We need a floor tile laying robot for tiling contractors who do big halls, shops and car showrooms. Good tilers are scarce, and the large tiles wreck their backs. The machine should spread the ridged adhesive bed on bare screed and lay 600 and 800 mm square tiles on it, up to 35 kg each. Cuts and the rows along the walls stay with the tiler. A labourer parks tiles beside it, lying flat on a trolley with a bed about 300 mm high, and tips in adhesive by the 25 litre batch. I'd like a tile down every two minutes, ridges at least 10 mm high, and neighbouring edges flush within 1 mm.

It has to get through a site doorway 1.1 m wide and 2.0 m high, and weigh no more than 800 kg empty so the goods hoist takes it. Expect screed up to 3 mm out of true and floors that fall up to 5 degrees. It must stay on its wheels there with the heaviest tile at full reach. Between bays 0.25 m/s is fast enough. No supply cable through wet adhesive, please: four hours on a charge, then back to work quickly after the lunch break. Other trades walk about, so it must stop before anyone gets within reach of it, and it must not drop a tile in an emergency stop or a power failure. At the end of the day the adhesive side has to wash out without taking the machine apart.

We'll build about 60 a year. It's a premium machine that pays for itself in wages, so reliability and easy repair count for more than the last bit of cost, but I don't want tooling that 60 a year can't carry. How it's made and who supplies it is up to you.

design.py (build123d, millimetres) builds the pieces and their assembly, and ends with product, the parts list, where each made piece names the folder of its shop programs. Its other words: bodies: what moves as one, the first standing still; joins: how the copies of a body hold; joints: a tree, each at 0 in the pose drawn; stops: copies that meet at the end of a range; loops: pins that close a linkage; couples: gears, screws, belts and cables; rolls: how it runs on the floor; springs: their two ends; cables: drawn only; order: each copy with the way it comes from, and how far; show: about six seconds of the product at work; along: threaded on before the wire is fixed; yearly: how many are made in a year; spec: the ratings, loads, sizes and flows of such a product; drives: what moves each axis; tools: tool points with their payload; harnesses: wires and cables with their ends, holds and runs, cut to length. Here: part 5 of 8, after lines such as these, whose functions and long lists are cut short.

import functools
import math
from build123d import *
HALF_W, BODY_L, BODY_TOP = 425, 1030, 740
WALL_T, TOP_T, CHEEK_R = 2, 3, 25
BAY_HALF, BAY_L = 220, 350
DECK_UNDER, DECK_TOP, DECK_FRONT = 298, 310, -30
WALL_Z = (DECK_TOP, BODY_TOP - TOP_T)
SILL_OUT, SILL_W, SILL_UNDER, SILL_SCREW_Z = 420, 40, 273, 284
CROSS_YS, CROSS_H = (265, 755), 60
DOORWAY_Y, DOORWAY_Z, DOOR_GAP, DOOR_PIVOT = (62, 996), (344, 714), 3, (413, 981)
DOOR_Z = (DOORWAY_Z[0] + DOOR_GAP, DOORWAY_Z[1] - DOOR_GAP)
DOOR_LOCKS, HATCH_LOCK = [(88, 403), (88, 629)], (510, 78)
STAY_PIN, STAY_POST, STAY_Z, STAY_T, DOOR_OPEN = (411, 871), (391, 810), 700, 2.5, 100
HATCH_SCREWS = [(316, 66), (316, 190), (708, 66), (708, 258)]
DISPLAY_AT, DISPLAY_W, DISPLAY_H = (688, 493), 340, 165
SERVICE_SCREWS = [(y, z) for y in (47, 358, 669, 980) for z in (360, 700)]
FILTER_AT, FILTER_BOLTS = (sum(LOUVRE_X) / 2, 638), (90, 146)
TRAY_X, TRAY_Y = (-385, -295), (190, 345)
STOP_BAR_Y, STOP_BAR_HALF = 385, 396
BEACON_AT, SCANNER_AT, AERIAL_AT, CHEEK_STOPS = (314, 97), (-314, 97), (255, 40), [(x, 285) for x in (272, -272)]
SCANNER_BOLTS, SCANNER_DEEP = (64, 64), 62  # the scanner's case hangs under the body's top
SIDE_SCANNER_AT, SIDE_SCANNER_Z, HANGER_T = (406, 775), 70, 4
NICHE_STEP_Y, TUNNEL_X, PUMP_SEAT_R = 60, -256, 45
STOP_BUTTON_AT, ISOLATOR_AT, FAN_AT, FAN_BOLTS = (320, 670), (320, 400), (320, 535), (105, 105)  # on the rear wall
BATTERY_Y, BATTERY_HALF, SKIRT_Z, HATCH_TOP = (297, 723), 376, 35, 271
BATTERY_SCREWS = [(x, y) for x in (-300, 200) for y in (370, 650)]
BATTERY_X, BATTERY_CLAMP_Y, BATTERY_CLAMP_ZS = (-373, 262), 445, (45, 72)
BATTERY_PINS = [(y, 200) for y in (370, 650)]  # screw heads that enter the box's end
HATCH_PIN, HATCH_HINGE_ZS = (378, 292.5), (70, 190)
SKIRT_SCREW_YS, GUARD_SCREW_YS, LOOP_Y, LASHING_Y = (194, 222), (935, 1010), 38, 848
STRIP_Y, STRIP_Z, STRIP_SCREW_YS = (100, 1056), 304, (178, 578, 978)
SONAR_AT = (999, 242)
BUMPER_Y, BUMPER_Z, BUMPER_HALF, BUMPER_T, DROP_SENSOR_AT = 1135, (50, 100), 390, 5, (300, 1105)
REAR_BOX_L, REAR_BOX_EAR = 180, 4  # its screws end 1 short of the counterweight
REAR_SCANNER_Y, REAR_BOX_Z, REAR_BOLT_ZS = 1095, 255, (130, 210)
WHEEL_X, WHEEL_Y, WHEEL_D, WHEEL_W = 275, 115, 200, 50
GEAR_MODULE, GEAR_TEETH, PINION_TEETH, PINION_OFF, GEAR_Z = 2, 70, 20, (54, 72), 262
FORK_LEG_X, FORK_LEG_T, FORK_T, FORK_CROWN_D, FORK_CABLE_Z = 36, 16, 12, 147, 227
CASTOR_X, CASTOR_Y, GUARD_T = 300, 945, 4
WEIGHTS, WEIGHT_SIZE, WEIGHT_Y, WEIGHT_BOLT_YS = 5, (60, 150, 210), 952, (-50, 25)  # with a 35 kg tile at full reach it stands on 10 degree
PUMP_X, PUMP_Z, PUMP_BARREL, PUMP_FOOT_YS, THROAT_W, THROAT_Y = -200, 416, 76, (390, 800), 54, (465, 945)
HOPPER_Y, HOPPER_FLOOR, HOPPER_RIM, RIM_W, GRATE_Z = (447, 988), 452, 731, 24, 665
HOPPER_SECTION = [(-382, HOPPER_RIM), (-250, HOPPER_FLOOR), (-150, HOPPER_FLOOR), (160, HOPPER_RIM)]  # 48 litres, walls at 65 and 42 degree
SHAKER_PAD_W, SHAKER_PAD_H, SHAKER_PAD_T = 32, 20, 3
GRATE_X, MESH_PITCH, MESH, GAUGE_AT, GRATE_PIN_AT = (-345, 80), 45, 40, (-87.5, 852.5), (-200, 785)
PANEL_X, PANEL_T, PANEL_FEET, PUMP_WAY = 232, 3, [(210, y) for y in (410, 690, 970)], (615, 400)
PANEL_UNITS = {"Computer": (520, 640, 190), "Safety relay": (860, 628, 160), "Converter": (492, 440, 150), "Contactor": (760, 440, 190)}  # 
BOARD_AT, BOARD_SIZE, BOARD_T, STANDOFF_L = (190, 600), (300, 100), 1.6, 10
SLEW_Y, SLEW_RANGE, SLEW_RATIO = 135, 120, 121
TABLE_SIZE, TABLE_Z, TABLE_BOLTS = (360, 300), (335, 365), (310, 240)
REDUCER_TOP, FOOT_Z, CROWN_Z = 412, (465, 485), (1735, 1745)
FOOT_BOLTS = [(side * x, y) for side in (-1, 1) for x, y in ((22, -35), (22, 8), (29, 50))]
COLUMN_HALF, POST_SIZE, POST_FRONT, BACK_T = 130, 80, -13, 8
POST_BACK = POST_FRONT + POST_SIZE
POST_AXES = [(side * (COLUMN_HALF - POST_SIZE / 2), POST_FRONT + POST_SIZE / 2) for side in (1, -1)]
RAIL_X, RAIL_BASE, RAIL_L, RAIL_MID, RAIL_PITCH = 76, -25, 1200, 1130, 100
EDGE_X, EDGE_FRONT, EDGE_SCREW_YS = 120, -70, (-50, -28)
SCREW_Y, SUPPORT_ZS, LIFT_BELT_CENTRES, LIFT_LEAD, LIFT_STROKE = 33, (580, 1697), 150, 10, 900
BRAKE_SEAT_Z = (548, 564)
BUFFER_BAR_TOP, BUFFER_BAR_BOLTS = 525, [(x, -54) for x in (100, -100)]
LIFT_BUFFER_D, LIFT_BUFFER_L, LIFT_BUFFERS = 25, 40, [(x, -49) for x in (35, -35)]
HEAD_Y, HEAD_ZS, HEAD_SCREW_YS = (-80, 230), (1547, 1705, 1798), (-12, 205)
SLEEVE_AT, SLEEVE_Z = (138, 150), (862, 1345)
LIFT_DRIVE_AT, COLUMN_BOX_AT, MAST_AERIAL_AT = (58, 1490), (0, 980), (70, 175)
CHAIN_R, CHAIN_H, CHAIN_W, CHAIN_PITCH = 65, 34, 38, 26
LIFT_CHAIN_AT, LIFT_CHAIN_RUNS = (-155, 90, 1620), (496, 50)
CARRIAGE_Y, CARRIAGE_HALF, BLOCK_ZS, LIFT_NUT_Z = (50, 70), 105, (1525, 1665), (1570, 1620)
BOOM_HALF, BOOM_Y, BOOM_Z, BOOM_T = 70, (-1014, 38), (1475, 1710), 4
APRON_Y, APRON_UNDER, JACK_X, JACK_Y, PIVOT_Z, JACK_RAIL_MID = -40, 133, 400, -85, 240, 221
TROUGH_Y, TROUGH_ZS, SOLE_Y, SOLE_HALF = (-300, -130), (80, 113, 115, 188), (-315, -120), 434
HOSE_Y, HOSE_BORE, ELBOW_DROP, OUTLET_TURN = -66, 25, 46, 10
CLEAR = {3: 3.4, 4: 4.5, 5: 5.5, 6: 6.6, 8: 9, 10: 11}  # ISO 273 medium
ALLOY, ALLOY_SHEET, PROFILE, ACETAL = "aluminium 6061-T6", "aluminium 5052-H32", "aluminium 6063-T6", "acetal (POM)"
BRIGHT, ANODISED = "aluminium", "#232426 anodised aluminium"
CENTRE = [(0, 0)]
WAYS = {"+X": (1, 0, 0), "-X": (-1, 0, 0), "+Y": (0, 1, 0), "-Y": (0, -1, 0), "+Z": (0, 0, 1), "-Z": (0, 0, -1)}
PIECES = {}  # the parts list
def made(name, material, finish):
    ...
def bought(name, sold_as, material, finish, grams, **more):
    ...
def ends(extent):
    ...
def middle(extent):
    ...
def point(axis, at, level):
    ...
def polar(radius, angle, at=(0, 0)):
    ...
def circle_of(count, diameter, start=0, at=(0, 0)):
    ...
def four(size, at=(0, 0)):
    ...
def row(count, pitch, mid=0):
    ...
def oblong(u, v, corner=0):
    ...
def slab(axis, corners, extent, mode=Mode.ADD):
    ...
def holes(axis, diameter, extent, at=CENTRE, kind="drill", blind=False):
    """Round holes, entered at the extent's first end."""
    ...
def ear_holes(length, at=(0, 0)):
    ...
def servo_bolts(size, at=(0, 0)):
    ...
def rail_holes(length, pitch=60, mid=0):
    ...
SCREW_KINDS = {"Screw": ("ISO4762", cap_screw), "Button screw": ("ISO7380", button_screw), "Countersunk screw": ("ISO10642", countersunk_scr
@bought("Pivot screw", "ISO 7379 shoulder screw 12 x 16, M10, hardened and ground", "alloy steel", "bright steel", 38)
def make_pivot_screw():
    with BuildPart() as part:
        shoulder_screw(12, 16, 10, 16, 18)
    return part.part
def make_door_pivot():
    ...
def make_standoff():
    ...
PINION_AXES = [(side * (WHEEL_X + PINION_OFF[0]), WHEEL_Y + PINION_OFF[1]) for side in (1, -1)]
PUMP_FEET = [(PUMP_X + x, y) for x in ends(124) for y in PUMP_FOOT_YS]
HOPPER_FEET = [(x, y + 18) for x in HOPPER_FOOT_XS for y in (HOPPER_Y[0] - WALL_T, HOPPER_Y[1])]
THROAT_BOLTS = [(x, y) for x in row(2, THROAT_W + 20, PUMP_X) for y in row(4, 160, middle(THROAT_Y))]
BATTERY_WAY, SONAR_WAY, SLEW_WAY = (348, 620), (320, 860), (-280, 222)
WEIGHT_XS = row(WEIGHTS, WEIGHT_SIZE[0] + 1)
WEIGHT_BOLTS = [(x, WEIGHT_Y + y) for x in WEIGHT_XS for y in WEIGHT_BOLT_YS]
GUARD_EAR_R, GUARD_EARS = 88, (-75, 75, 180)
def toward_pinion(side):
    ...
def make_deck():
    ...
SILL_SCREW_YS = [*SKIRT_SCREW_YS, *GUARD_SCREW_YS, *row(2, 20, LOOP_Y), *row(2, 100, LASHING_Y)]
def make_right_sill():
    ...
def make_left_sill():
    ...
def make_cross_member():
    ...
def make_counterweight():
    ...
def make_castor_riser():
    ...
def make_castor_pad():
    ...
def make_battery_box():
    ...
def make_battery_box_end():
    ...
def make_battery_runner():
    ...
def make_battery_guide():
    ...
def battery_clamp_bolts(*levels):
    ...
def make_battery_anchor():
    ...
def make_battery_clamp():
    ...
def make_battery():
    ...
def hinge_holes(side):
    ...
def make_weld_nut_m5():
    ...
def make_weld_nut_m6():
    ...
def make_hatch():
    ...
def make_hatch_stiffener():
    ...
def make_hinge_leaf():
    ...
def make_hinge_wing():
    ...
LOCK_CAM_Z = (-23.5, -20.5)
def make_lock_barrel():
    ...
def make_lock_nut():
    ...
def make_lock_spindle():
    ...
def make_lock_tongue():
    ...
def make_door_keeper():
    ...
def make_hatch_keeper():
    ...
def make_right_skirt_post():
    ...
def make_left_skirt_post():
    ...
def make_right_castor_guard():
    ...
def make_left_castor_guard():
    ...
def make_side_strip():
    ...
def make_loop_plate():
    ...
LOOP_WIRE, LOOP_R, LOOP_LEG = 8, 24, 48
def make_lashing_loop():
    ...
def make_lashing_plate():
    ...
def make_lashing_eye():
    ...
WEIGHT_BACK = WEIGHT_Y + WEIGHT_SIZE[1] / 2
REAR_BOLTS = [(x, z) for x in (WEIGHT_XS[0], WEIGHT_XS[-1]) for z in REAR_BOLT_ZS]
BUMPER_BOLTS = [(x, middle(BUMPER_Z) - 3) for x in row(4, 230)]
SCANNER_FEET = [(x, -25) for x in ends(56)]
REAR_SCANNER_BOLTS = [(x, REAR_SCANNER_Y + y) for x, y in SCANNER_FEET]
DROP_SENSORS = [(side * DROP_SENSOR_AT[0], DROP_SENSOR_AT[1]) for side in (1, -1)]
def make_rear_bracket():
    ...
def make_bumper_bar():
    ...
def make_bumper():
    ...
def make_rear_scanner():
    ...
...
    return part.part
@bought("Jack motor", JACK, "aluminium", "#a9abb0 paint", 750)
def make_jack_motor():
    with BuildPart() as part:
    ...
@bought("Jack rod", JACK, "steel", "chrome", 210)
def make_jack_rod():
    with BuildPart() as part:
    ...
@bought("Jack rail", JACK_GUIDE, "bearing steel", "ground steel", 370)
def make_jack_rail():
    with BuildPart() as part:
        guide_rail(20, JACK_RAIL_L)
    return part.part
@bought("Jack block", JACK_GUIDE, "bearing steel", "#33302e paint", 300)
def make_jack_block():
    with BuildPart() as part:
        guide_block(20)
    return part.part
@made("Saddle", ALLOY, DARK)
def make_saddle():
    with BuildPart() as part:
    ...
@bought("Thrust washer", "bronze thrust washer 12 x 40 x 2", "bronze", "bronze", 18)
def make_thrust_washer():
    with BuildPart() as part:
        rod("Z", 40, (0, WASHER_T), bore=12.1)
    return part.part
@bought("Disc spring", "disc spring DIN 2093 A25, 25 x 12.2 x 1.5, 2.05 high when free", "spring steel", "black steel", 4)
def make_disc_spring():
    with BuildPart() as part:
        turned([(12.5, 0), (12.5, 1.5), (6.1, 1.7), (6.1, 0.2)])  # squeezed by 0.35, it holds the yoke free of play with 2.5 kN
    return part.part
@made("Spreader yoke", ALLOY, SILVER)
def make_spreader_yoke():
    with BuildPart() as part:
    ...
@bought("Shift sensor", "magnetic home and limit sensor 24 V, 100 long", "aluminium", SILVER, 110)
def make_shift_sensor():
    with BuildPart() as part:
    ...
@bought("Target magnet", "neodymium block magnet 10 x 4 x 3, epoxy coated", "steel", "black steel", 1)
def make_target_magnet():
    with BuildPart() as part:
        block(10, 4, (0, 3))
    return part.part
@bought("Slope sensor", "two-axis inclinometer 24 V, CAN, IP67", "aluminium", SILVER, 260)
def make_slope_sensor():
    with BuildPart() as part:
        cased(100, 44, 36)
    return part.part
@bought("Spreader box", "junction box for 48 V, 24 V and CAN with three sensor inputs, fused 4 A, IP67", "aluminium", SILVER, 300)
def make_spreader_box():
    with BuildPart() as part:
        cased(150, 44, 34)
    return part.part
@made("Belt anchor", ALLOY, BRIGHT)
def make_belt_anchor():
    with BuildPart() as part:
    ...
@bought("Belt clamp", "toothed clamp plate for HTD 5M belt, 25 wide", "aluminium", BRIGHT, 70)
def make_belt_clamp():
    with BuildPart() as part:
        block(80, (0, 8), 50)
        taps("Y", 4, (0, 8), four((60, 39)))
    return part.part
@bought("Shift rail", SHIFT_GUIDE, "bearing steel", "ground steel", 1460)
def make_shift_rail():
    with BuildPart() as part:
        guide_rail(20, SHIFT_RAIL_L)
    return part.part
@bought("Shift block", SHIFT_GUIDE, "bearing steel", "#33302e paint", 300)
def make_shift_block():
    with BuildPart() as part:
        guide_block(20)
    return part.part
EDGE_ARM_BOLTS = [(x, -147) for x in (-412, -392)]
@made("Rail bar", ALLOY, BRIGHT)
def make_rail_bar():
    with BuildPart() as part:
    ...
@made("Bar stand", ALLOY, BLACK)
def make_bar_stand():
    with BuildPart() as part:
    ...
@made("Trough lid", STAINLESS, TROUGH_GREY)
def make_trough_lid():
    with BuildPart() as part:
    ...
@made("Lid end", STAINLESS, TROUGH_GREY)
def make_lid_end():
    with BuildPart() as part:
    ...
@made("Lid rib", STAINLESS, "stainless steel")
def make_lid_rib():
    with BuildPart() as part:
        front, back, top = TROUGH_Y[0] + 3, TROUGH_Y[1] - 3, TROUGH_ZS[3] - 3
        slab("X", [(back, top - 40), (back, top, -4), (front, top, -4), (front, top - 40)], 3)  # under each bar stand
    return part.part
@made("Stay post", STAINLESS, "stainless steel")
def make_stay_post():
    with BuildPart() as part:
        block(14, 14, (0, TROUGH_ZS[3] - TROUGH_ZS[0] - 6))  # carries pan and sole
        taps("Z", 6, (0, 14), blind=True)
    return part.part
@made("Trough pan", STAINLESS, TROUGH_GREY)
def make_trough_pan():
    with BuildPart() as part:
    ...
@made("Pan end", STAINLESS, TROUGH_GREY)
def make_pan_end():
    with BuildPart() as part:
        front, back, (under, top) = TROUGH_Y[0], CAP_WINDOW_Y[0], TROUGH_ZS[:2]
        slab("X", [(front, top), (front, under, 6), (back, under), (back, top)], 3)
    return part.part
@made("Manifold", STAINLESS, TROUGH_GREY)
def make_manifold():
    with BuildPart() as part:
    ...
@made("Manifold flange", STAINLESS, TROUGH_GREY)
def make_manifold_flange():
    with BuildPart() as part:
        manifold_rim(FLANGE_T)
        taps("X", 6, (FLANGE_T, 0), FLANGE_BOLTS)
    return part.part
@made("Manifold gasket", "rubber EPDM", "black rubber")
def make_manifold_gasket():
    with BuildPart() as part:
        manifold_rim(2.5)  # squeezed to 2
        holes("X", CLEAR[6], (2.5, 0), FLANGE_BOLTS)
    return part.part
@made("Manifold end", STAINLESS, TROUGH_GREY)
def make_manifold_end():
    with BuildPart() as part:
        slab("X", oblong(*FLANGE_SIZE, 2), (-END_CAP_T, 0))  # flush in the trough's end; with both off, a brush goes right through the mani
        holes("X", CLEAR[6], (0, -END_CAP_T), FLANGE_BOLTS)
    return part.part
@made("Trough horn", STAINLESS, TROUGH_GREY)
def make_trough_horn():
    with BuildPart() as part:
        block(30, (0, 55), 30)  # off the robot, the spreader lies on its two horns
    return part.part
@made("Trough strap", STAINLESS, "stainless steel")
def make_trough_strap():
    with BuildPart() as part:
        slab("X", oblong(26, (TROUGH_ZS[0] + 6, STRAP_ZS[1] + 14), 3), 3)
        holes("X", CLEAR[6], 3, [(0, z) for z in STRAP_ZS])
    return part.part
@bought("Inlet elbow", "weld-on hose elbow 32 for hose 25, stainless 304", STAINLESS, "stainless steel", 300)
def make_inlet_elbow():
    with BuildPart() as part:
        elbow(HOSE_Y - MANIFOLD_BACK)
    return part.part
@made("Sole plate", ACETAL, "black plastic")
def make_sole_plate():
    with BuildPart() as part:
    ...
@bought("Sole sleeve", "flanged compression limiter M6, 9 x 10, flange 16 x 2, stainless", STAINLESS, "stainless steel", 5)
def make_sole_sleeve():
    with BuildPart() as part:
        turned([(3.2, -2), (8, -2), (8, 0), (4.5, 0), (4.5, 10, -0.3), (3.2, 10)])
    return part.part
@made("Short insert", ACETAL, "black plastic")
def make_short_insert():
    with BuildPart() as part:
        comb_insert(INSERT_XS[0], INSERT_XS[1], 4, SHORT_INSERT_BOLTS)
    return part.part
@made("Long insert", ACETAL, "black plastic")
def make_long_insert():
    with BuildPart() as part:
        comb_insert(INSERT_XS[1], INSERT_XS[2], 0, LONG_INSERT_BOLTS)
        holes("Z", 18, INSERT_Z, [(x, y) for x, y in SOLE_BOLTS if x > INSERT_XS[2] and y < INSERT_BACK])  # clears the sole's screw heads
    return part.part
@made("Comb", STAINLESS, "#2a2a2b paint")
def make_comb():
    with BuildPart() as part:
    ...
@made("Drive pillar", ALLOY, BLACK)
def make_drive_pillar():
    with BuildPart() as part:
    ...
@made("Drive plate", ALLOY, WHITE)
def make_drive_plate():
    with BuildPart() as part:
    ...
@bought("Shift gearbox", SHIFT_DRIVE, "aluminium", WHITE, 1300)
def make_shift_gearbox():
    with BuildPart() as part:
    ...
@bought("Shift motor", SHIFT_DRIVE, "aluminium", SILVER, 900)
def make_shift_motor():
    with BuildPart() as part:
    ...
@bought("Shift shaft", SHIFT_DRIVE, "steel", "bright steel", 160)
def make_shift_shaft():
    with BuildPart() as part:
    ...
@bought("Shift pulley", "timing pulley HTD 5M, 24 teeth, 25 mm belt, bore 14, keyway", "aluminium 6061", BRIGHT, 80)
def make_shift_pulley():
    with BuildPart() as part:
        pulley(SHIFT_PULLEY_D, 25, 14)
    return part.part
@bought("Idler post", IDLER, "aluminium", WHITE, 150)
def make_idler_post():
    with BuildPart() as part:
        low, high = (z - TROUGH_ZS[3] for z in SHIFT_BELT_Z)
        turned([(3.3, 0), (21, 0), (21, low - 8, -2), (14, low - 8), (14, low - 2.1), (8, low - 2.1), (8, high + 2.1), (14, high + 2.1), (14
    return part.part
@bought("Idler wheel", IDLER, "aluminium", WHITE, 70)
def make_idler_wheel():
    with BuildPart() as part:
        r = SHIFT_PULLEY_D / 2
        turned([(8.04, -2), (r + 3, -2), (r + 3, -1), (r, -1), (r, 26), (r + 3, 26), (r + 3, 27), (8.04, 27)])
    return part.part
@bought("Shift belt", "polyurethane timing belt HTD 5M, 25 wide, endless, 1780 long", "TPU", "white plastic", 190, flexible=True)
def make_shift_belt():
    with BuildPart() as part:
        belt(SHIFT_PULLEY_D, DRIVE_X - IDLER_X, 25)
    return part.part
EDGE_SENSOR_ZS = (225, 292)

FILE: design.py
@made("Edge sensor arm", ALLOY, BRIGHT)
def make_edge_sensor_arm():
    with BuildPart() as part:
        top = TROUGH_ZS[3]
        slab("Y", [(-432, 320), (-432, top), (-380, top), (-380, top + 6), (-426, top + 6, 6.5), (-426, 320)], (-162, -132))
        holes("Z", CLEAR[6], (top + 6, top), EDGE_ARM_BOLTS)
        holes("X", 14, (-432, -426), [(-147, EDGE_SENSOR_ZS[1])])
        holes("X", CLEAR[4], (-432, -426), [(-147, z) for z in row(2, 26, EDGE_SENSOR_ZS[1])])
    return part.part


@bought("Edge sensor", "laser profile sensor for the edge of the adhesive bed, 24 V 4 W, CAN", "aluminium", "#b9b9b6 paint", 420)
def make_edge_sensor():
    with BuildPart() as part:
        slab("Z", oblong((-22, 95), (-15, 30), 4), (0, 22))
        slab("Z", oblong((-24, 20), (20, 70), 4), (4, 48))
        slab("Z", oblong((58, 92), (20, 84), 4), (4, 56))
        sensor_foot()
    return part.part


# ---------------------------------------------------------------- Assembly

PLACES, BODIES, JOINS, ORDER = {}, {"chassis": []}, [], []
JOINTS, COUPLES, LOOPS, DRIVES, SPRINGS, STOPS = [], [], [], [], [], []
HERE = Location()


def stand(at, z="+Z", x=None):
    """A place at a point, with the piece's z and x along the ways named."""
    return Plane(at, x_dir=WAYS[x or ("+Y" if z[1] == "X" else "+X")], z_dir=WAYS[z]).location


def spot(frame, at):
    return [round(v, 3) for v in (frame * Pos(*at)).position]


def heading(frame, way):
    return [round(v, 6) for v in (frame * Pos(*WAYS.get(way, way))).position - frame.position]

class Bench:
    """A sub-assembly: its copies are entered in their order of fitting, in the bench's own frame."""

    def __init__(self, name, body, frame=HERE, steps=None):
        self.name, self.body, self.frame, self.steps = name, body, frame, [] if steps is None else steps

    def on(self, body=None, frame=HERE):
        """The same sub-assembly, for another moving body or in a frame within it."""
        return Bench(self.name, body or self.body, self.frame * frame, self.steps)

    def copy(self, piece, place, body=None):
        name = getattr(piece, "piece", piece)
        PLACES.setdefault(name, []).append(self.frame * place)
        BODIES.setdefault(body or self.body, []).append(f"{name}-{len(PLACES[name])}")
        return f"{name}-{len(PLACES[name])}"

    def step(self, copies, way, far):
        """The copies come from one way, or by a list of moves (read from their place outward), or are wound on."""
        if isinstance(way, list):
            how = {"path": [heading(self.frame, move) for move in way]}
        else:
            how = {"in_place": way} if way == "wound" else {"from": heading(self.frame, way), "travel": far}
        self.steps.append({"put": copies, **how})

    def put(self, piece, *places, way="+Z", far=60, **joins):
        copies = [self.copy(piece, place) for place in places or [HERE]]
        self.step(copies, way, far)
        for kind, others in joins.items():
            JOINS.extend([copy, other, kind] for copy in copies for other in ([others] if isinstance(others, str) else others))
        return copies if len(copies) > 1 else copies[0]

    def unit(self, parts, place=HERE, way="+Z", far=60):
        """A bought unit: each part is (piece, body) or (piece, body, place in the unit)."""
        copies = [self.copy(piece, place * (within[0] if within else HERE), body) for piece, body, *within in parts]
        self.step(copies, way, far)
        return copies

    def screws(self, size, way, level, points, kind="Screw", far=None, path=None):
        """Screws whose heads face the way named, and bear at that level."""
        name = f"{kind} {size}"
        PIECES[name] = {"bought": f"{SCREW_KINDS[kind][0]} {size}", "finish": "black steel"}
        self.put(name, *[stand(point(way[1], at, level), way) for at in points], way=path or way, far=far or int(size.split("x")[1]) + 12)

    def rail_screws(self, size, way, level, points, covered, blocks, push):
        """A rail's screws; for those that its blocks cover, the blocks are pushed along it."""
        self.screws(size, way, level, [at for at in points if not covered(*at)])
        self.screws(size, way, level, [at for at in points if covered(*at)])
        self.steps[-1]["aside"] = {copy: heading(self.frame, push) for copy in blocks}

    def fit(self, other, way="+Z", far=100):
        ORDER.append({"group": other.name, "steps": other.steps})
        self.step(["@" + other.name], way, far)

    def joint(self, name, kind, moves, at, axis, limits=None, **more):
        JOINTS.append({"name": name, "type": kind, "on": self.body, "moves": moves, "at": spot(self.frame, at), "axis": heading(self.frame, axis), **({"range": limits} if limits else {}), **more})


def drive(joint, by, rated, peak, speed, brake=False):
    DRIVES.append({"joint": joint, "by": by, "rated": rated, "peak": peak, "speed": speed, "brake": brake})


def couple(follows, driver, between, **how):
    COUPLES.append({"follows": follows, "drive": driver, "between": between, **how})


# Screws are set with medium thread locker, which also seals those in the hopper and the trough; those are stainless, listed with the rest
BUTTON, COUNTERSUNK, SET = "Button screw", "Countersunk screw", "Set screw"
SIDES = {1: "right", -1: "left"}
SIDE_SCANNER = stand((*SIDE_SCANNER_AT, SIDE_SCANNER_Z), "+Z", "-Y")
robot = Bench("robot", "chassis", steps=ORDER)


def weld_chassis():
    deck = robot.put(make_deck)
    for side, piece in ((1, make_right_sill), (-1, make_left_sill)):
        bar = robot.put(piece, Pos(side * SILL_OUT, 0, 0), way="-Z", weld=deck)
        robot.put(make_lashing_eye, Pos(side * (SILL_OUT - 8), LOOP_Y, SILL_UNDER), way="-Z", weld=bar)
    _, rear_member = robot.put(make_cross_member, *[Pos(0, y, DECK_UNDER) for y in CROSS_YS], way="-Z", weld=deck)
    robot.put(make_scanner_hanger, SIDE_SCANNER, way="-Z", weld=rear_member)
    robot.put(make_bearing_cover, Pos(0, 0, DECK_TOP), weld=deck)
    robot.put(make_pump_saddle, Pos(PUMP_X, SADDLE_Y, 0), weld=deck)
    for side in SIDES:
        riser = robot.put(make_castor_riser, Pos(side * CASTOR_X, CASTOR_Y, CASTOR_H + 12), way="-Z", weld=deck)
        robot.put(make_castor_pad, Pos(side * CASTOR_X, CASTOR_Y, CASTOR_H), way="-Z", weld=riser)
    box = robot.put(make_battery_box, way="-Z", far=80, weld=deck)
    robot.put(make_battery_box_end, Pos(-BATTERY_HALF, 0, 0), way="-X", weld=box)
    robot.put(make_battery_anchor, way="+X", far=200, weld=box)
    robot.put(make_battery_guide, Pos(0, BATTERY_Y[0] + 3, 120), Pos(0, BATTERY_Y[1] - 3, 120) * Rot(180, 0, 0), way="+X", far=800, weld=box)
    robot.put(make_weld_nut_m5, *[stand((x, BATTERY_Y[0] + 3, z), "+Y") for x, z in hinge_holes(-1)], way="+X", far=100, weld=box)
    robot.put(make_hatch_keeper, Pos(HALF_W, HATCH_LOCK[0], SKIRT_Z + 3), way="+X", weld=box)
    robot.put(make_apron, way="-Y", weld=deck)
    robot.put(make_jack_shelf, *[Pos(side * JACK_X, JACK_Y, DECK_TOP) for side in SIDES], weld=deck)
    robot.put(make_counterweight, *[Pos(x, WEIGHT_Y, DECK_UNDER) for x in WEIGHT_XS], way="+Y", far=170)
    robot.screws("M10x30", "+Z", DECK_TOP, WEIGHT_BOLTS)
    robot.put(make_deck_grommet, *[Pos(*at, DECK_UNDER) for at in (SONAR_WAY, SLEW_WAY)])
    robot.put(make_battery_grommet, Pos(*BATTERY_WAY, DECK_UNDER))


def fit_wheels(side):
    hand = SIDES[side]
    fork, wheel, pinion = (f"{hand} {name}" for name in ("fork", "wheel", "steering pinion"))
    axis = robot.on(frame=Pos(side * WHEEL_X, WHEEL_Y, 0) * Rot(0, 0, 90 - 90 * side))
    axis.unit([(make_steering_outer_ring, None), (make_steering_inner_ring, fork)], Pos(0, 0, DECK_UNDER - 15), "-Z")
    axis.screws("M5x20", "-Z", DECK_UNDER - 9.6, circle_of(8, 105))
    axis.on(fork).put(make_steering_gear, Pos(0, 0, GEAR_Z), way="-Z")
    at = PINION_AXES[side < 0]
    toward = toward_pinion(side)
    mesh = Pos(*at, 0) * Rot(0, 0, (toward * (1 + GEAR_TEETH / PINION_TEETH) + 180 / PINION_TEETH) % (360 / PINION_TEETH) + 90 * side)
    steering = robot.unit([(make_steering_motor, None, stand((*at, DECK_TOP), "-Z")), (make_steering_motor_shaft, pinion, mesh * stand((0, 0, DECK_TOP), "-Z"))], far=70)
    robot.screws("M5x16", "+Z", DECK_TOP + 8, servo_bolts(60, at))
    small = robot.on(pinion, mesh).put(make_steering_pinion, Pos(0, 0, GEAR_Z + 1), way="-Z", far=40)
    robot.on(pinion, mesh).screws("M5x8", "-Y", -15, [(0, GEAR_Z - 5)], SET)
    guard = robot.on(frame=Pos(side * WHEEL_X, WHEEL_Y, 0) * Rot(0, 0, toward))
    guard.put(make_gear_guard, way="-Z")
    guard.screws("M4x12", "-Z", DECK_UNDER - 4, [polar(GUARD_EAR_R, angle) for angle in GUARD_EARS], far=70)
    weldment = Bench(fork, fork, axis.frame)
    crown = weldment.put(make_fork_crown, Pos(0, 0, FORK_TOP))
    weldment.put(make_fork_leg, Pos(FORK_LEG_X, 0, WHEEL_D / 2), way="-Z", weld=crown)
    axis.fit(weldment, [(0, 0, -40), (-30, 0, 0), (0, -side * 260, 0)])
    hub = axis.on(fork, Pos(0, 0, WHEEL_D / 2))
    axis.on(fork).screws("M5x45", "-Z", FORK_TOP, circle_of(8, 65, 22.5))
    axis.on(fork).put(make_fork_grommet, stand((FORK_LEG_X, 0, FORK_CABLE_Z), "+X"), way="+X", far=30)
    motor = hub.unit([(make_wheel_motor, None), (make_wheel_motor_hub, wheel)], Pos(FORK_LEG_X + FORK_LEG_T, 0, 0), "+X", 120)
    hub.screws("M6x25", "-X", FORK_LEG_X, HUB_MOTOR_BOLTS, path=[(-100, 0, 0), (0, 0, -200)])
    hub.on(wheel).put(make_drive_wheel, stand((0, 0, 0), "+X"), way="-X", far=50)
    hub.on(wheel).screws("M8x16", "-X", -WHEEL_W / 2, circle_of(5, 54))
    axis.joint(f"{hand} steering", "hinge", fork, (0, 0, DECK_UNDER - 7.5), "+Z", [-90, 90])
    robot.joint(pinion, "hinge", pinion, (*at, DECK_TOP), "+Z")
    hub.joint(wheel, "hinge", wheel, (0, 0, 0), (side, 0, 0))
    couple(pinion, f"{hand} steering", [small, small.replace("pinion", "gear")], ratio=-GEAR_TEETH / PINION_TEETH)
    drive(f"{hand} steering", steering, 90, 200, 90)
    drive(wheel, motor, 70, 200, 175, True)

    castor = robot.on(frame=stand((side * CASTOR_X, CASTOR_Y, CASTOR_H), "+Z", "-Y"))
    swivel, arm, roller, axle = f"{hand} castor", f"{hand} castor arm", f"{hand} castor wheel", (-CASTOR_OFF, 0, CASTOR_D / 2 - CASTOR_H)
    seats = [(CASTOR_SPRING_X, 0, z) for z in (CASTOR_CROWN, CASTOR_SEAT)]
    _, legs, spring, lever, _ = castor.unit([(make_castor_plate, None), (make_castor_fork, swivel), (make_castor_spring, swivel, Pos(*seats[1])), (make_castor_arm, arm), (make_castor_wheel, roller)], way="-X", far=200)
    castor.screws("M10x16", "-Z", -CASTOR_PT, four((CASTOR_HX, CASTOR_HY)))
    castor.joint(swivel, "hinge", swivel, (0, 0, 0), "+Z")
    castor.on(swivel).joint(arm, "hinge", arm, point("Y", CASTOR_PIVOT, 0), "+Y", CASTOR_SWING)
    castor.on(arm).joint(roller, "hinge", roller, axle, "+Y")
    SPRINGS.append({"copy": spring, "from": [swivel, spot(castor.frame, seats[0])], "to": [arm, spot(castor.frame, seats[1])]})
    STOPS.extend({"joint": arm, "at": end, "between": [lever, legs]} for end in CASTOR_SWING)


def fit_sensor(bench, piece, place, wall, screw="M4x8", path=None):
    seat = bench.on(frame=place)
    seat.put(piece)
    seat.screws(screw, "-Z", -wall, sensor_screws(), path=path)


def fit_lock(bench, name, at, tongue_way):
    lock = bench.on(frame=stand((HALF_W, *at), "+X", tongue_way))
    barrel, spindle = lock.unit([(make_lock_barrel, None), (make_lock_spindle, name)], far=30)
    lock.put(make_lock_nut, way="-Z", far=25)
    lock.on(name).put(make_lock_tongue, way="-Z", far=100)
    lock.on(name).screws("M4x6", "-Z", LOCK_CAM_Z[0], CENTRE, BUTTON, far=100)
    lock.joint(name, "hinge", name, (0, 0, -10), "+Z", holds_by=[barrel, spindle])  # its detent and its stops at 0 and 90 lie inside the lock


def fit_skirts():
    for side, post, guard in ((1, make_right_skirt_post, make_right_castor_guard), (-1, make_left_skirt_post, make_left_castor_guard)):
        out, turn = "+X" if side > 0 else "-X", Rot(0, 0, 90 - 90 * side)
        robot.put(post, way=out)
        robot.put(guard, way=out)
        for sheet, ys in ((3, SKIRT_SCREW_YS), (GUARD_T, GUARD_SCREW_YS)):
            robot.screws("M6x12", out, side * (SILL_OUT + sheet), [(y, SILL_SCREW_Z) for y in ys], BUTTON)
        fit_sensor(robot, make_sonar, stand((side * (SILL_OUT + GUARD_T), *SONAR_AT), out), GUARD_T, "M4x10")
        loop = Bench(f"{SIDES[side]} lashing loop", "chassis", Pos(side * SILL_OUT, LOOP_Y, SILL_SCREW_Z) * turn)
        loop.put(make_lashing_loop, Pos(5 + LOOP_WIRE / 2, 0, -24), way="+X", weld=loop.put(make_loop_plate))
        robot.fit(loop, out)
        robot.put(make_lashing_plate, Pos(side * SILL_OUT, LASHING_Y, SILL_SCREW_Z) * turn, way=out)
        robot.screws("M6x16", out, side * (SILL_OUT + 5), [(y, SILL_SCREW_Z) for y in SILL_SCREW_YS[4:]], BUTTON)
        robot.put(make_side_strip, Pos(side * HALF_W, middle(STRIP_Y), STRIP_Z) * turn, way=out)
        robot.screws("M5x20", out, side * (HALF_W + 12), [(y, STRIP_Z) for y in STRIP_SCREW_YS], BUTTON)


def fit_rear_guard():
    guard, shelf = Bench("rear guard", "chassis"), BUMPER_Z[1]
    guard.put(make_bumper_bar, way="-Z", weld=guard.put(make_rear_bracket))
    guard.put(make_bumper, way="+Y")
    guard.screws("M5x12", "-Y", BUMPER_Y - BUMPER_T, BUMPER_BOLTS)
    guard.put(make_rear_scanner, Pos(0, REAR_SCANNER_Y, shelf + BUMPER_T))
    guard.screws("M5x12", "-Z", shelf, REAR_SCANNER_BOLTS)
    for at in DROP_SENSORS:
        fit_sensor(guard, make_sonar, stand((*at, shelf - BUMPER_T), "-Z"), BUMPER_T, "M4x10")
    guard.put(make_rear_box, stand((0, WEIGHT_BACK + BUMPER_T, REAR_BOX_Z), "+Y", "-X"), way="+Y")
    guard.screws("M4x8", "+Y", WEIGHT_BACK + BUMPER_T + REAR_BOX_EAR, ear_holes(REAR_BOX_L, (0, REAR_BOX_Z)))
    robot.fit(guard, "+Y")
    robot.screws("M8x20", "+Y", WEIGHT_BACK + BUMPER_T, REAR_BOLTS)


def fit_battery():
    robot.put(make_battery_runner, *[Pos(0, y, SKIRT_Z + 3) for _, y in BATTERY_SCREWS[:2]], way="+X", far=800)
    robot.screws("M6x16", "-Z", SKIRT_Z, BATTERY_SCREWS, BUTTON)
    pack = Bench("battery", "chassis")
    pack.put(make_battery)
    pack.screws("M8x12", "-X", BATTERY_X[0], BATTERY_PINS)
    robot.fit(pack, "+X", 820)
    robot.put(make_battery_clamp, way="+X", far=200)
    robot.screws("M6x16", "+X", BATTERY_X[1] + 5, battery_clamp_bolts(*BATTERY_CLAMP_ZS), far=200)
    hatch = Bench("hatch", "hatch")
    plate = hatch.put(make_hatch)
    hatch.put(make_weld_nut_m5, *[stand((x, BATTERY_Y[0] + WALL_T, z), "+Y") for x, z in hinge_holes(1)], way="+Y", far=20, weld=plate)
    hatch.put(make_hatch_stiffener, *[Pos(HALF_W - WALL_T, y, 0) for y, _ in HATCH_SCREWS[::2]], way="-X")
    hatch.screws("M4x8", "+X", HALF_W, HATCH_SCREWS, BUTTON)
    fit_lock(hatch, "hatch lock", HATCH_LOCK, "-Z")
    robot.fit(hatch, [(0, -26, 0), (120, 0, 0)])
    for z in HATCH_HINGE_ZS:
        robot.unit([(make_hinge_leaf, None), (make_hinge_wing, "hatch")], Pos(*HATCH_PIN, z), "-Y", 20)
    robot.screws("M5x10", "-Y", BATTERY_Y[0] - 2, hinge_holes(-1), BUTTON)
    robot.on("hatch").screws("M5x10", "-Y", BATTERY_Y[0] - 2, hinge_holes(1), BUTTON)
    robot.joint("hatch", "hinge", "hatch", (*HATCH_PIN, 130), "-Z", [0, 93], after={"hatch lock": 90})


OUTLET = Pos(PUMP_X, 0, PUMP_Z) * Rot(0, -OUTLET_TURN, 0)


def fit_pump():
    pump = robot.unit([(make_pump, None), (make_pump_rotor, "pump rotor")], Pos(PUMP_X, 0, PUMP_Z), far=200)
    robot.screws("M8x20", "+Z", DECK_TOP + 8, PUMP_FEET)
    robot.put(make_pump_collar, Pos(PUMP_X, SADDLE_Y, PUMP_Z), way="wound", glue=pump[0])
    robot.put(make_outlet_coupling, OUTLET, way="-Y")
    robot.put(make_throat_gasket, Pos(0, 0, THROAT_TOP))
    hopper = Bench("hopper", "chassis")
    trough = hopper.put(make_hopper)
    for piece, out, bolts, turn in ((make_hopper_end, "-Y", GRATE_BOLTS[1::2], 0), (make_hopper_back, "+Y", GRATE_BOLTS[::2], 180)):
        end = hopper.put(piece, way=out, weld=trough)
        hopper.put(make_grate_lug, *[Pos(*at, GRATE_Z) * Rot(0, 0, turn) for at in bolts], far=90, weld=end)
    slope = hopper.on(frame=Pos(HOPPER_SECTION[2][0], middle(HOPPER_Y), HOPPER_FLOOR) * Rot(0, -HOPPER_SLOPE, 0) * Pos(170, 0, 0) * Rot(0, 0, 90))
    slope.put(make_shaker_pad, way="-Z", weld=trough)
    slope.put(make_hopper_shaker, stand((0, 0, -SHAKER_PAD_H), "-Z"), way="-Z")
    slope.screws("M4x10", "-Z", -SHAKER_PAD_H - 3, ear_holes(80))
    hopper.put(make_lead_grommet, stand((GAUGE_WAY[0], HOPPER_Y[1], GAUGE_WAY[1]), "+Y"), way="+Y")
    hopper.put(make_rim_gasket, Pos(0, 0, HOPPER_RIM + WALL_T), glue=trough)
    robot.fit(hopper, far=200)
    robot.screws("M6x12", "+Z", DECK_TOP + WALL_T, HOPPER_FEET)
    robot.screws("M6x12", "+Z", HOPPER_FLOOR + WALL_T, THROAT_BOLTS)
    robot.joint("pump", "hinge", "pump rotor", (PUMP_X, 800, PUMP_Z), "+Y")
    drive("pump", pump, 32, 90, 1200)


def fit_body():
    robot.put(make_electrical_panel)
    robot.screws("M6x12", "+Z", DECK_TOP + PANEL_T, PANEL_FEET)
    robot.put(make_panel_grommet, stand((PANEL_X - PANEL_T, *PUMP_WAY), "+X"), way="+X")
    for piece in (make_computer, make_safety_relay, make_converter, make_contactor):
        y, z, length = PANEL_UNITS[piece.piece]
        robot.put(piece, stand((PANEL_X, y, z), "+X"), way="+X")
        robot.screws("M4x8", "+X", PANEL_X + 3, ear_holes(length, (y, z)))
    shell = Bench("body", "chassis")
    under_top = Pos(0, 0, WALL_Z[1])
    top = shell.put(make_body_top, Pos(0, 0, BODY_TOP))
    bay = shell.put(make_bay_wall, way="-Z", weld=top)
    walls = {side: shell.put(piece, way="-Z", far=440, weld=[top, bay]) for side, piece in ((1, make_right_wall), (-1, make_left_wall))}
    shell.put(make_rear_wall, Pos(0, BODY_L, 0), way="+Y", weld=[top, *walls.values()])
    hood = shell.put(make_niche_hood, way="-Z", far=240, weld=[walls[-1], bay])
    tunnel = shell.put(make_niche_wall, way="-Z", far=240, weld=[hood, bay])
    shell.put(make_niche_step, Pos(0, NICHE_STEP_Y, 0), way=[(-10, 0, 0), (0, 0, -240)], weld=[hood, tunnel])
    shell.put(make_niche_back, Pos(0, BAY_L + WALL_T, 0), way="-Z", far=240, weld=[tunnel, bay])
    tray = shell.put(make_tool_tray, under_top, way="-Z", far=440, weld=top)
    shell.put(make_tool_tray_end, *[under_top * Pos(0, y, 0) for y in (TRAY_Y[0] - WALL_T, TRAY_Y[1])], way="-Z", far=440, weld=tray)
    bar = shell.put(make_stop_bar, Pos(0, STOP_BAR_Y, BODY_TOP), weld=top)
    shell.put(make_weld_lug, *[Pos(*DOOR_PIVOT, z) for z in (DOOR_Z[0] - 6.1, DOOR_Z[1] + 0.5)], way="-X", weld=walls[1])
    shell.put(make_door_keeper, *[stand((HALF_W, y - 34, z), "+X") for y, z in DOOR_LOCKS], way="-X", weld=walls[1])
    shell.put(make_door_keeper, stand((HALF_W, DOORWAY_Y[0], middle(DOOR_Z)), "+X", "+Z"), way="-X", weld=walls[1])  # the door shuts on this one
    shell.put(make_door_stay_post, Pos(*STAY_POST, 0), way="-Z", far=440, weld=top)
    shell.put(make_weld_nut_m5, *[stand((WALL_T - HALF_W, *at), "+X") for at in SERVICE_SCREWS], way=[(40, 0, 0), (0, 0, -440)], weld=walls[-1])
    for side in SIDES:
        shell.put(make_body_foot, *[Pos(x, y, DECK_TOP) * Rot(0, 0, 90 - 90 * side) for x, y in BODY_FEET if x * side > 0], way="-Z", weld=walls[side])
    for side, out, inward in ((1, "+X", "-X"), (-1, "-X", "+X")):
        shell.put(make_bar_plug, Pos(side * STOP_BAR_HALF, STOP_BAR_Y, BODY_TOP + 15) * Rot(0, 0, 90 - 90 * side), way=out, press=bar)
        shell.put(make_standoff, *[stand((side * (BAY_HALF + WALL_T), *at), out) for at in board_posts(side)], way=inward, far=20, press=bay)  # clinched
        shell.put(make_plug_grommet, stand((side * JACK_PLUG_AT[0], 0, JACK_PLUG_AT[1]), "+Y"), way="-Y")
        face = BAY_HALF + WALL_T + STANDOFF_L
        shell.put(make_power_board, stand((side * face, *BOARD_AT), out, out[0] + "Y"), way=[(side * 30, 0, 0), (0, 45, 0), (side * 220, 0, 0)])
        shell.screws("M3x8", out, side * (face + BOARD_T), board_posts(side), far=220)
        mat = (side * FILTER_AT[0], FILTER_AT[1])
        shell.put(make_louvre_filter, Pos(mat[0], WALL_T, mat[1]), way=[(0, 24, 0), (side * 45, 0, 0), (0, 60, 0), (0, 0, -60), (side * 200, 0, 0)])
        shell.screws("M4x8", "-Y", 0, four(FILTER_BOLTS, mat), BUTTON)
    for piece, at in ((make_trunk_grommet, TRUNK_WAY), (make_cable_grommet, SPREADER_WAY)):
        shell.put(piece, stand((BAY_HALF, *at), "+X"), way="-X")
    shell.put(make_cable_grommet, stand((REAR_WAY[0], BODY_L, REAR_WAY[1]), "-Y"), way="+Y")
    for piece, at in ((make_beacon, BEACON_AT), (make_aerial, AERIAL_AT), *[(make_cheek_stop, at) for at in CHEEK_STOPS]):
        fit_sensor(shell, piece, Pos(*at, BODY_TOP), TOP_T, path=[(0, 0, -70), (-200, 0, 0)] if at[0] < 0 else None)  # over the niche, by the service opening
    shell.put(make_scanner, Pos(*SCANNER_AT, BODY_TOP), way=[(0, 0, -110), (0, 30, 0), (-200, 0, 0)])
    shell.screws("M4x8", "+Z", BODY_TOP, four(SCANNER_BOLTS, SCANNER_AT), BUTTON)
    for piece, (x, z) in ((make_stop_button, STOP_BUTTON_AT), (make_isolator, ISOLATOR_AT)):
        shell.put(piece, stand((x, BODY_L, z), "+Y"), way="+Y")
        shell.screws("M4x8", "-Y", BODY_L - WALL_T, four((48, 48), (x, z)))
    shell.put(make_fan, stand((FAN_AT[0], BODY_L - WALL_T, FAN_AT[1]), "-Y"), way="-Y")
    shell.put(make_fan_filter, stand((FAN_AT[0], BODY_L, FAN_AT[1]), "+Y"), way="+Y")
    shell.screws("M4x20", "+Y", BODY_L + 10, four(FAN_BOLTS, FAN_AT))
    door = shell.on("door")
    leaf = Bench("door leaf", "door")
    leaf.put(make_weld_nut_m6, stand((*STAY_PIN, DOOR_Z[1] - WALL_T), "-Z"), way="-Z", weld=leaf.put(make_door))
    shell.fit(leaf, "+X")
    shell.put(make_door_pivot, Pos(*DOOR_PIVOT, DOOR_Z[0] - 0.1), way=[(0, 0, 12), (0, -60, 0), (-40, 0, 0), (0, 0, -100)])
    shell.put(make_door_pivot, stand((*DOOR_PIVOT, DOOR_Z[1] + 0.5), "-Z"), way=[(0, 0, -12), (0, -60, 0), (-40, 0, 0), (0, 0, -440)])
    from_below = [(0, 0, -20), (-70, 0, 0), (0, 0, -400)]
    washer = shell.put(make_wave_washer, Pos(*STAY_POST, STAY_Z + STAY_T), way=from_below)
    toward_post = math.degrees(math.atan2(STAY_POST[1] - STAY_PIN[1], STAY_POST[0] - STAY_PIN[0]))
    stay = shell.on("door stay").put(make_door_stay, Pos(*STAY_PIN, STAY_Z) * Rot(0, 0, toward_post), way=from_below)
    for bench, at in ((door, STAY_PIN), (shell, STAY_POST)):
        bench.put(make_door_pivot, stand((*at, STAY_Z + 3), "-Z"), way=from_below)
    door.put(make_display, stand((HALF_W, *DISPLAY_AT), "+X"), way="+X")
    door.screws("M4x6", "-X", HALF_W - WALL_T, DISPLAY_SCREWS)
    for name, at in zip(("lower lock", "upper lock"), DOOR_LOCKS):
        fit_lock(door, name, at, "-Y")
    robot.fit(shell, [(0, 0, 190), (-58, 0, 0), (0, 0, 260)])  # its left feet pass beside the hopper's rim
    for x, y in BODY_FEET:
        over_hanger = math.dist((x, y), SIDE_SCANNER_AT) < 60
        robot.screws("M8x20", "-Z", DECK_UNDER, [(x, y)], far=300, path=[(0, 0, -75), (120, 0, 0)] * over_hanger)
    robot.put(make_side_scanner, SIDE_SCANNER, way="+X", far=100)
    robot.on(frame=SIDE_SCANNER).screws("M5x12", "-Z", -HANGER_T, SCANNER_FEET)
    robot.joint("door", "hinge", "door", (*DOOR_PIVOT, middle(DOOR_Z)), "+Z", [0, DOOR_OPEN], after={"lower lock": 90, "upper lock": 90}, holds_by=[washer, stay])
    door.joint("door stay", "hinge", "door stay", (*STAY_PIN, STAY_Z + 1), "+Z")
    LOOPS.append({"between": ["door stay", "chassis"], "at": [*STAY_POST, STAY_Z + 1], "axis": [0, 0, 1], "type": "slot", "along": [*polar(1, toward_post), 0]})


def close_body():
    grate = Bench("grate", "chassis", Pos(0, 0, GRATE_Z))
    grate.put(make_grate_pin, Pos(*GRATE_PIN_AT, 3), weld=grate.put(make_hopper_grate))
    gauge = grate.on(frame=Pos(*GAUGE_AT, 0))
    gauge.put(make_level_gauge, Pos(0, 0, 3))
    gauge.screws("M4x8", "-Z", 0, GAUGE_BOLTS)
    robot.fit(grate, far=150)
    robot.screws("M6x12", "+Z", GRATE_Z + 3, GRATE_BOLTS, BUTTON, far=150)
    robot.put(make_service_panel, Pos(-HALF_W, 0, 0), way="-X")
    robot.screws("M5x10", "-X", -HALF_W - WALL_T, SERVICE_SCREWS, BUTTON)


table = robot.on(frame=Pos(0, SLEW_Y, 0))
column, boom = table.on("column"), robot.on("boom")


def fit_turntable():
    table.put(make_table_riser, *[Pos(x, 0, 0) for x in ends(TABLE_BOLTS[0])])
    table.put(make_turntable_plate, way="-Y", far=340)
    table.screws("M10x55", "+Z", TABLE_Z[1] - 11, four(TABLE_BOLTS))
    _, output, input_gear = table.unit([(make_reducer_case, None), (make_reducer_output, "column"), (make_reducer_input_gear, "slew rotor")])
    table.screws("M8x40", "+Z", TABLE_Z[1] + 22, REDUCER_BOLTS)
    motor = table.unit([(make_slew_motor, None), (make_slew_rotor, "slew rotor")], Pos(0, 0, TABLE_Z[1] - 42), "-Z", 80)
    table.screws("M6x20", "-Z", TABLE_Z[1] - 50, servo_bolts(80))
    table.joint("slew", "hinge", "column", (0, 0, TABLE_Z[1]), "+Z", [-SLEW_RANGE, SLEW_RANGE])
    table.joint("slew rotor", "hinge", "slew rotor", (0, 0, DECK_TOP), "+Z")
    couple("slew rotor", "slew", [input_gear, output], ratio=SLEW_RATIO, unit=True)
    drive("slew", motor, 200, 600, 45, True)
    column.put(make_turntable_housing)
    column.put(make_turntable_flange)
    column.screws("M10x50", "+Z", FOOT_Z[0] - 20, OUTPUT_BOLTS)

def fit_column():
    weldment = Bench("column", "column", table.frame)
    foot = weldment.put(make_column_foot)
    posts = weldment.put(make_column_post, *[Pos(*at, POST_MID) for at in POST_AXES], weld=foot)
    for side, post in zip(SIDES, posts):
        weldment.put(make_rail_seat, Pos(side * RAIL_X, 0, POST_MID), way="-Y", weld=post)
    weldment.put(make_column_back, way="+Y", weld=posts)
    weldment.put(make_column_crown, weld=posts)
    weldment.put(make_edge_strip, *[Pos(side * EDGE_X, 0, POST_MID) for side in SIDES], way="-Y")
    weldment.put(make_corner_lug, *[Pos(side * EDGE_X, 0, FOOT_Z[0]) for side in SIDES], way="-Z")
    weldment.screws("M6x25", "+Z", CROWN_Z[1], [(x, y) for x in ends(2 * EDGE_X) for y in EDGE_SCREW_YS])
    weldment.screws("M6x45", "-Z", FOOT_Z[0] - 10, [(x, EDGE_SCREW_YS[0]) for x in ends(2 * EDGE_X)])
    weldment.screws("M6x35", "-Z", FOOT_Z[0], [(x, EDGE_SCREW_YS[1]) for x in ends(2 * EDGE_X)])
    column.fit(weldment, far=320)
    column.screws("M10x40", "+Z", FOOT_Z[1], FOOT_BOLTS)
    runners = []
    for side in SIDES:
        runners += column.unit([(make_lift_rail, None), *[(make_lift_block, "boom", Pos(z - RAIL_MID, 0, 0)) for z in BLOCK_ZS]], stand((side * RAIL_X, RAIL_BASE, RAIL_MID), "-Y", "+Z"), "-Y")[1:]
    rail_bolts = [(x, z) for x in ends(2 * RAIL_X) for z in rail_holes(RAIL_L, RAIL_PITCH, RAIL_MID)]
    column.rail_screws("M6x20", "-Y", RAIL_BASE - 13, rail_bolts, lambda x, z: z > BOOM_Z[0], runners, (0, 0, -400))

    spindle = Bench("lift screw", "column", table.frame * Pos(0, SCREW_Y, 0))
    screw, nut = spindle.unit([(make_lift_screw, "lift screw"), (make_lift_nut, "boom", Pos(0, 0, LIFT_NUT_Z[0]))])
    arm = Bench("lift screw", "boom", steps=spindle.steps)
    arm.put(make_nut_arm, far=230)
    arm.screws("M6x25", "-Z", LIFT_NUT_Z[0] - 12, LIFT_NUT_BOLTS)
    spindle.unit([(make_fixed_support, None), (make_thrust_bearing_pair, None)], Pos(0, 0, SUPPORT_ZS[1]), far=120)
    spindle.on("lift screw").put(make_lift_lock_nut, Pos(0, 0, SUPPORT_ZS[1] + 17.55), far=80)
    spindle.unit([(make_floating_support, None), (make_support_bearing, None)], Pos(0, 0, SUPPORT_ZS[0]), way="-Z")
    spindle.put(make_brake_seat, way="-Z")
    spindle.unit([(make_screw_brake, None), (make_screw_brake_disc, "lift screw")], Pos(0, 0, BRAKE_SEAT_Z[0]), "-Z")
    spindle.screws("M4x55", "-Z", BRAKE_SEAT_Z[0] - BRAKE_L, BRAKE_BOLTS)
    spindle.on("lift screw").put(make_hub_washer, Pos(0, 0, BRAKE_HUB_Z[0]), way="-Z")
    spindle.on("lift screw").put(make_magnet_screw, Pos(0, 0, BRAKE_HUB_Z[0] - 2), way="-Z", far=50)
    spindle.put(make_screw_encoder, Pos(0, 0, BRAKE_SEAT_Z[0] - BRAKE_L), way="-Z")
    spindle.screws("M3x10", "-Z", BRAKE_SEAT_Z[0] - BRAKE_L - ENCODER_T, ENCODER_BOLTS)
    column.fit(spindle, "-Y", 200)
    column.screws("M6x20", "+Y", POST_BACK + BACK_T, BRAKE_SEAT_BOLTS, path=[(0, 60, 0), (0, 0, 300), (0, 300, 0)])
    column.screws("M8x55", "-Y", SCREW_Y - 13, SUPPORT_BOLTS)
    column.put(make_buffer_bar, way="-Y")
    column.screws("M6x45", "+Z", BUFFER_BAR_TOP - 7, BUFFER_BAR_BOLTS)
    for level, out in ((BUFFER_BAR_TOP, "+Z"), (CROWN_Z[0], "-Z")):
        column.put(make_lift_buffer, *[stand((*at, level), out) for at in LIFT_BUFFERS], way=out, far=20)
    carriage = Bench("carriage", "boom")
    carriage.put(make_carriage)
    carriage.put(make_lift_stop, *[Pos(0, CARRIAGE_Y[1], z) for z in LIFT_STOP_ZS], way="+Y")
    carriage.screws("M8x30", "-Y", CARRIAGE_Y[0] + 9, lift_stop_bolts(*LIFT_STOP_ZS))
    boom.fit(carriage, "-Y")
    boom.screws("M6x20", "-Y", CARRIAGE_Y[0] + 7, LIFT_BLOCK_BOLTS)
    boom.screws("M8x25", "-Y", CARRIAGE_Y[0] + 9, NUT_ARM_BOLTS)

    mount = Bench("lift motor", "column", table.frame * Pos(0, LIFT_MOTOR_Y, LIFT_MOTOR_Z))
    mount.put(make_lift_motor_plate)
    motor = mount.unit([(make_lift_motor, None), (make_lift_rotor, "lift rotor")], way="-Z")
    mount.screws("M6x16", "-Z", -8, servo_bolts(80), far=200)
    column.fit(mount, "-Z")
    column.screws("M8x20", "+Z", CROWN_Z[1], four(TENSION_BOLTS, (0, LIFT_MOTOR_Y)))
    pulleys, hub = [], CROWN_Z[1] + 3
    for piece, body, y, bore in ((make_screw_pulley, "lift screw", SCREW_Y, 15), (make_motor_pulley, "lift rotor", LIFT_MOTOR_Y, 19)):
        pulleys.append(column.on(body).put(piece, Pos(0, y, hub)))
        column.on(body).screws("M5x8", "-Y", y - bore / 2 - 8, [(0, hub + 5)], SET)
        column.joint(body, "hinge", body, (0, y, SUPPORT_ZS[1]), "+Z")
    toothed = column.put(make_lift_belt, stand((0, SCREW_Y, hub + 12), "+Z", "+Y"), way="wound")  # endless: laid on with the motor slid in
    column.joint("lift", "slide", "boom", (0, RAIL_BASE, middle(BLOCK_ZS)), "+Z", [-LIFT_STROKE, 0])
    couple("lift screw", "lift", [screw, nut], ratio=-360 / LIFT_LEAD, unit=True)
    couple("lift rotor", "lift screw", pulleys[::-1], belt=toothed)
    drive("lift", motor, 1700, 5000, 250, True)

    back = POST_BACK + BACK_T
    for piece, at, length in ((make_lift_drive, LIFT_DRIVE_AT, 96), (make_column_box, COLUMN_BOX_AT, 130)):
        column.put(piece, stand((at[0], back, at[1]), "+Y", "-X"), way="+Y")
        column.screws("M4x8", "+Y", back + 3, ear_holes(length, at))
    pack = Bench("dress pack", "column", table.frame)
    pack.unit([(make_sleeve, None), (make_sleeve_holder, None, Pos(0, 0, SLEEVE_ARM_Z)), (make_sleeve_fitting, None, Pos(0, 0, SLEEVE_Z[0]))], Pos(*SLEEVE_AT, 0))
    pack.put(make_sleeve_arm, way="-Y")
    pack.screws("M6x16", "-Y", back, [(SLEEVE_AT[0], z) for z in row(2, 20, SLEEVE_ARM_Z)])
    column.fit(pack, "+Y")
    column.screws("M6x12", "+Y", back + 6, [(x, SLEEVE_ARM_Z) for x in (60, 85)])
    column.put(make_lift_chain_arm, way="+Y")
    column.screws("M6x10", "+Y", back + 3, [(x, CHAIN_ARM_Z) for x in (-110, -85)], BUTTON)
    column.unit([(make_lift_chain, None), (make_lift_chain_end, "boom")], stand(LIFT_CHAIN_AT, "+X", "-Z"), way="-X")
    column.screws("M4x12", "-Y", LIFT_CHAIN_AT[1] + CHAIN_R - CHAIN_H / 2 - 3, [(x, CHAIN_ARM_Z) for x in row(2, 24, LIFT_CHAIN_AT[0])])
    boom.put(make_lift_chain_tow, way="-X")
    boom.put(make_cable_tab, way="-X")
    boom.screws("M5x60", "-X", -CARRIAGE_HALF - 48, TOW_BOLTS)
    boom.screws("M4x12", "-Y", SLEW_Y + LIFT_CHAIN_AT[1] - CHAIN_R - CHAIN_H / 2 - 6, [(LIFT_CHAIN_AT[0] - 12, TOW_Z)])
    column.put(make_ribbed_cover, way="-Y")
    column.screws("M4x16", "-Y", HEAD_Y[0] + 10, [(x, middle(CROWN_Z)) for x in ends(160)])


def close_head():
    head = Bench("head cover", "column", Pos(0, SLEW_Y, 0))
    hood = head.put(make_head_hood)
    head.put(make_right_head_side, way="+X", weld=hood)
    head.put(make_left_head_side, way="-X", weld=hood)
    fit_sensor(head, make_mast_aerial, Pos(*MAST_AERIAL_AT, HEAD_ZS[2]), WALL_T)
    robot.fit(head, far=260)
    for side, out in ((1, "+X"), (-1, "-X")):
        robot.on("column", head.frame).screws("M4x8", out, side * (COLUMN_HALF + WALL_T), [(y, middle(CROWN_Z)) for y in HEAD_SCREW_YS], BUTTON)
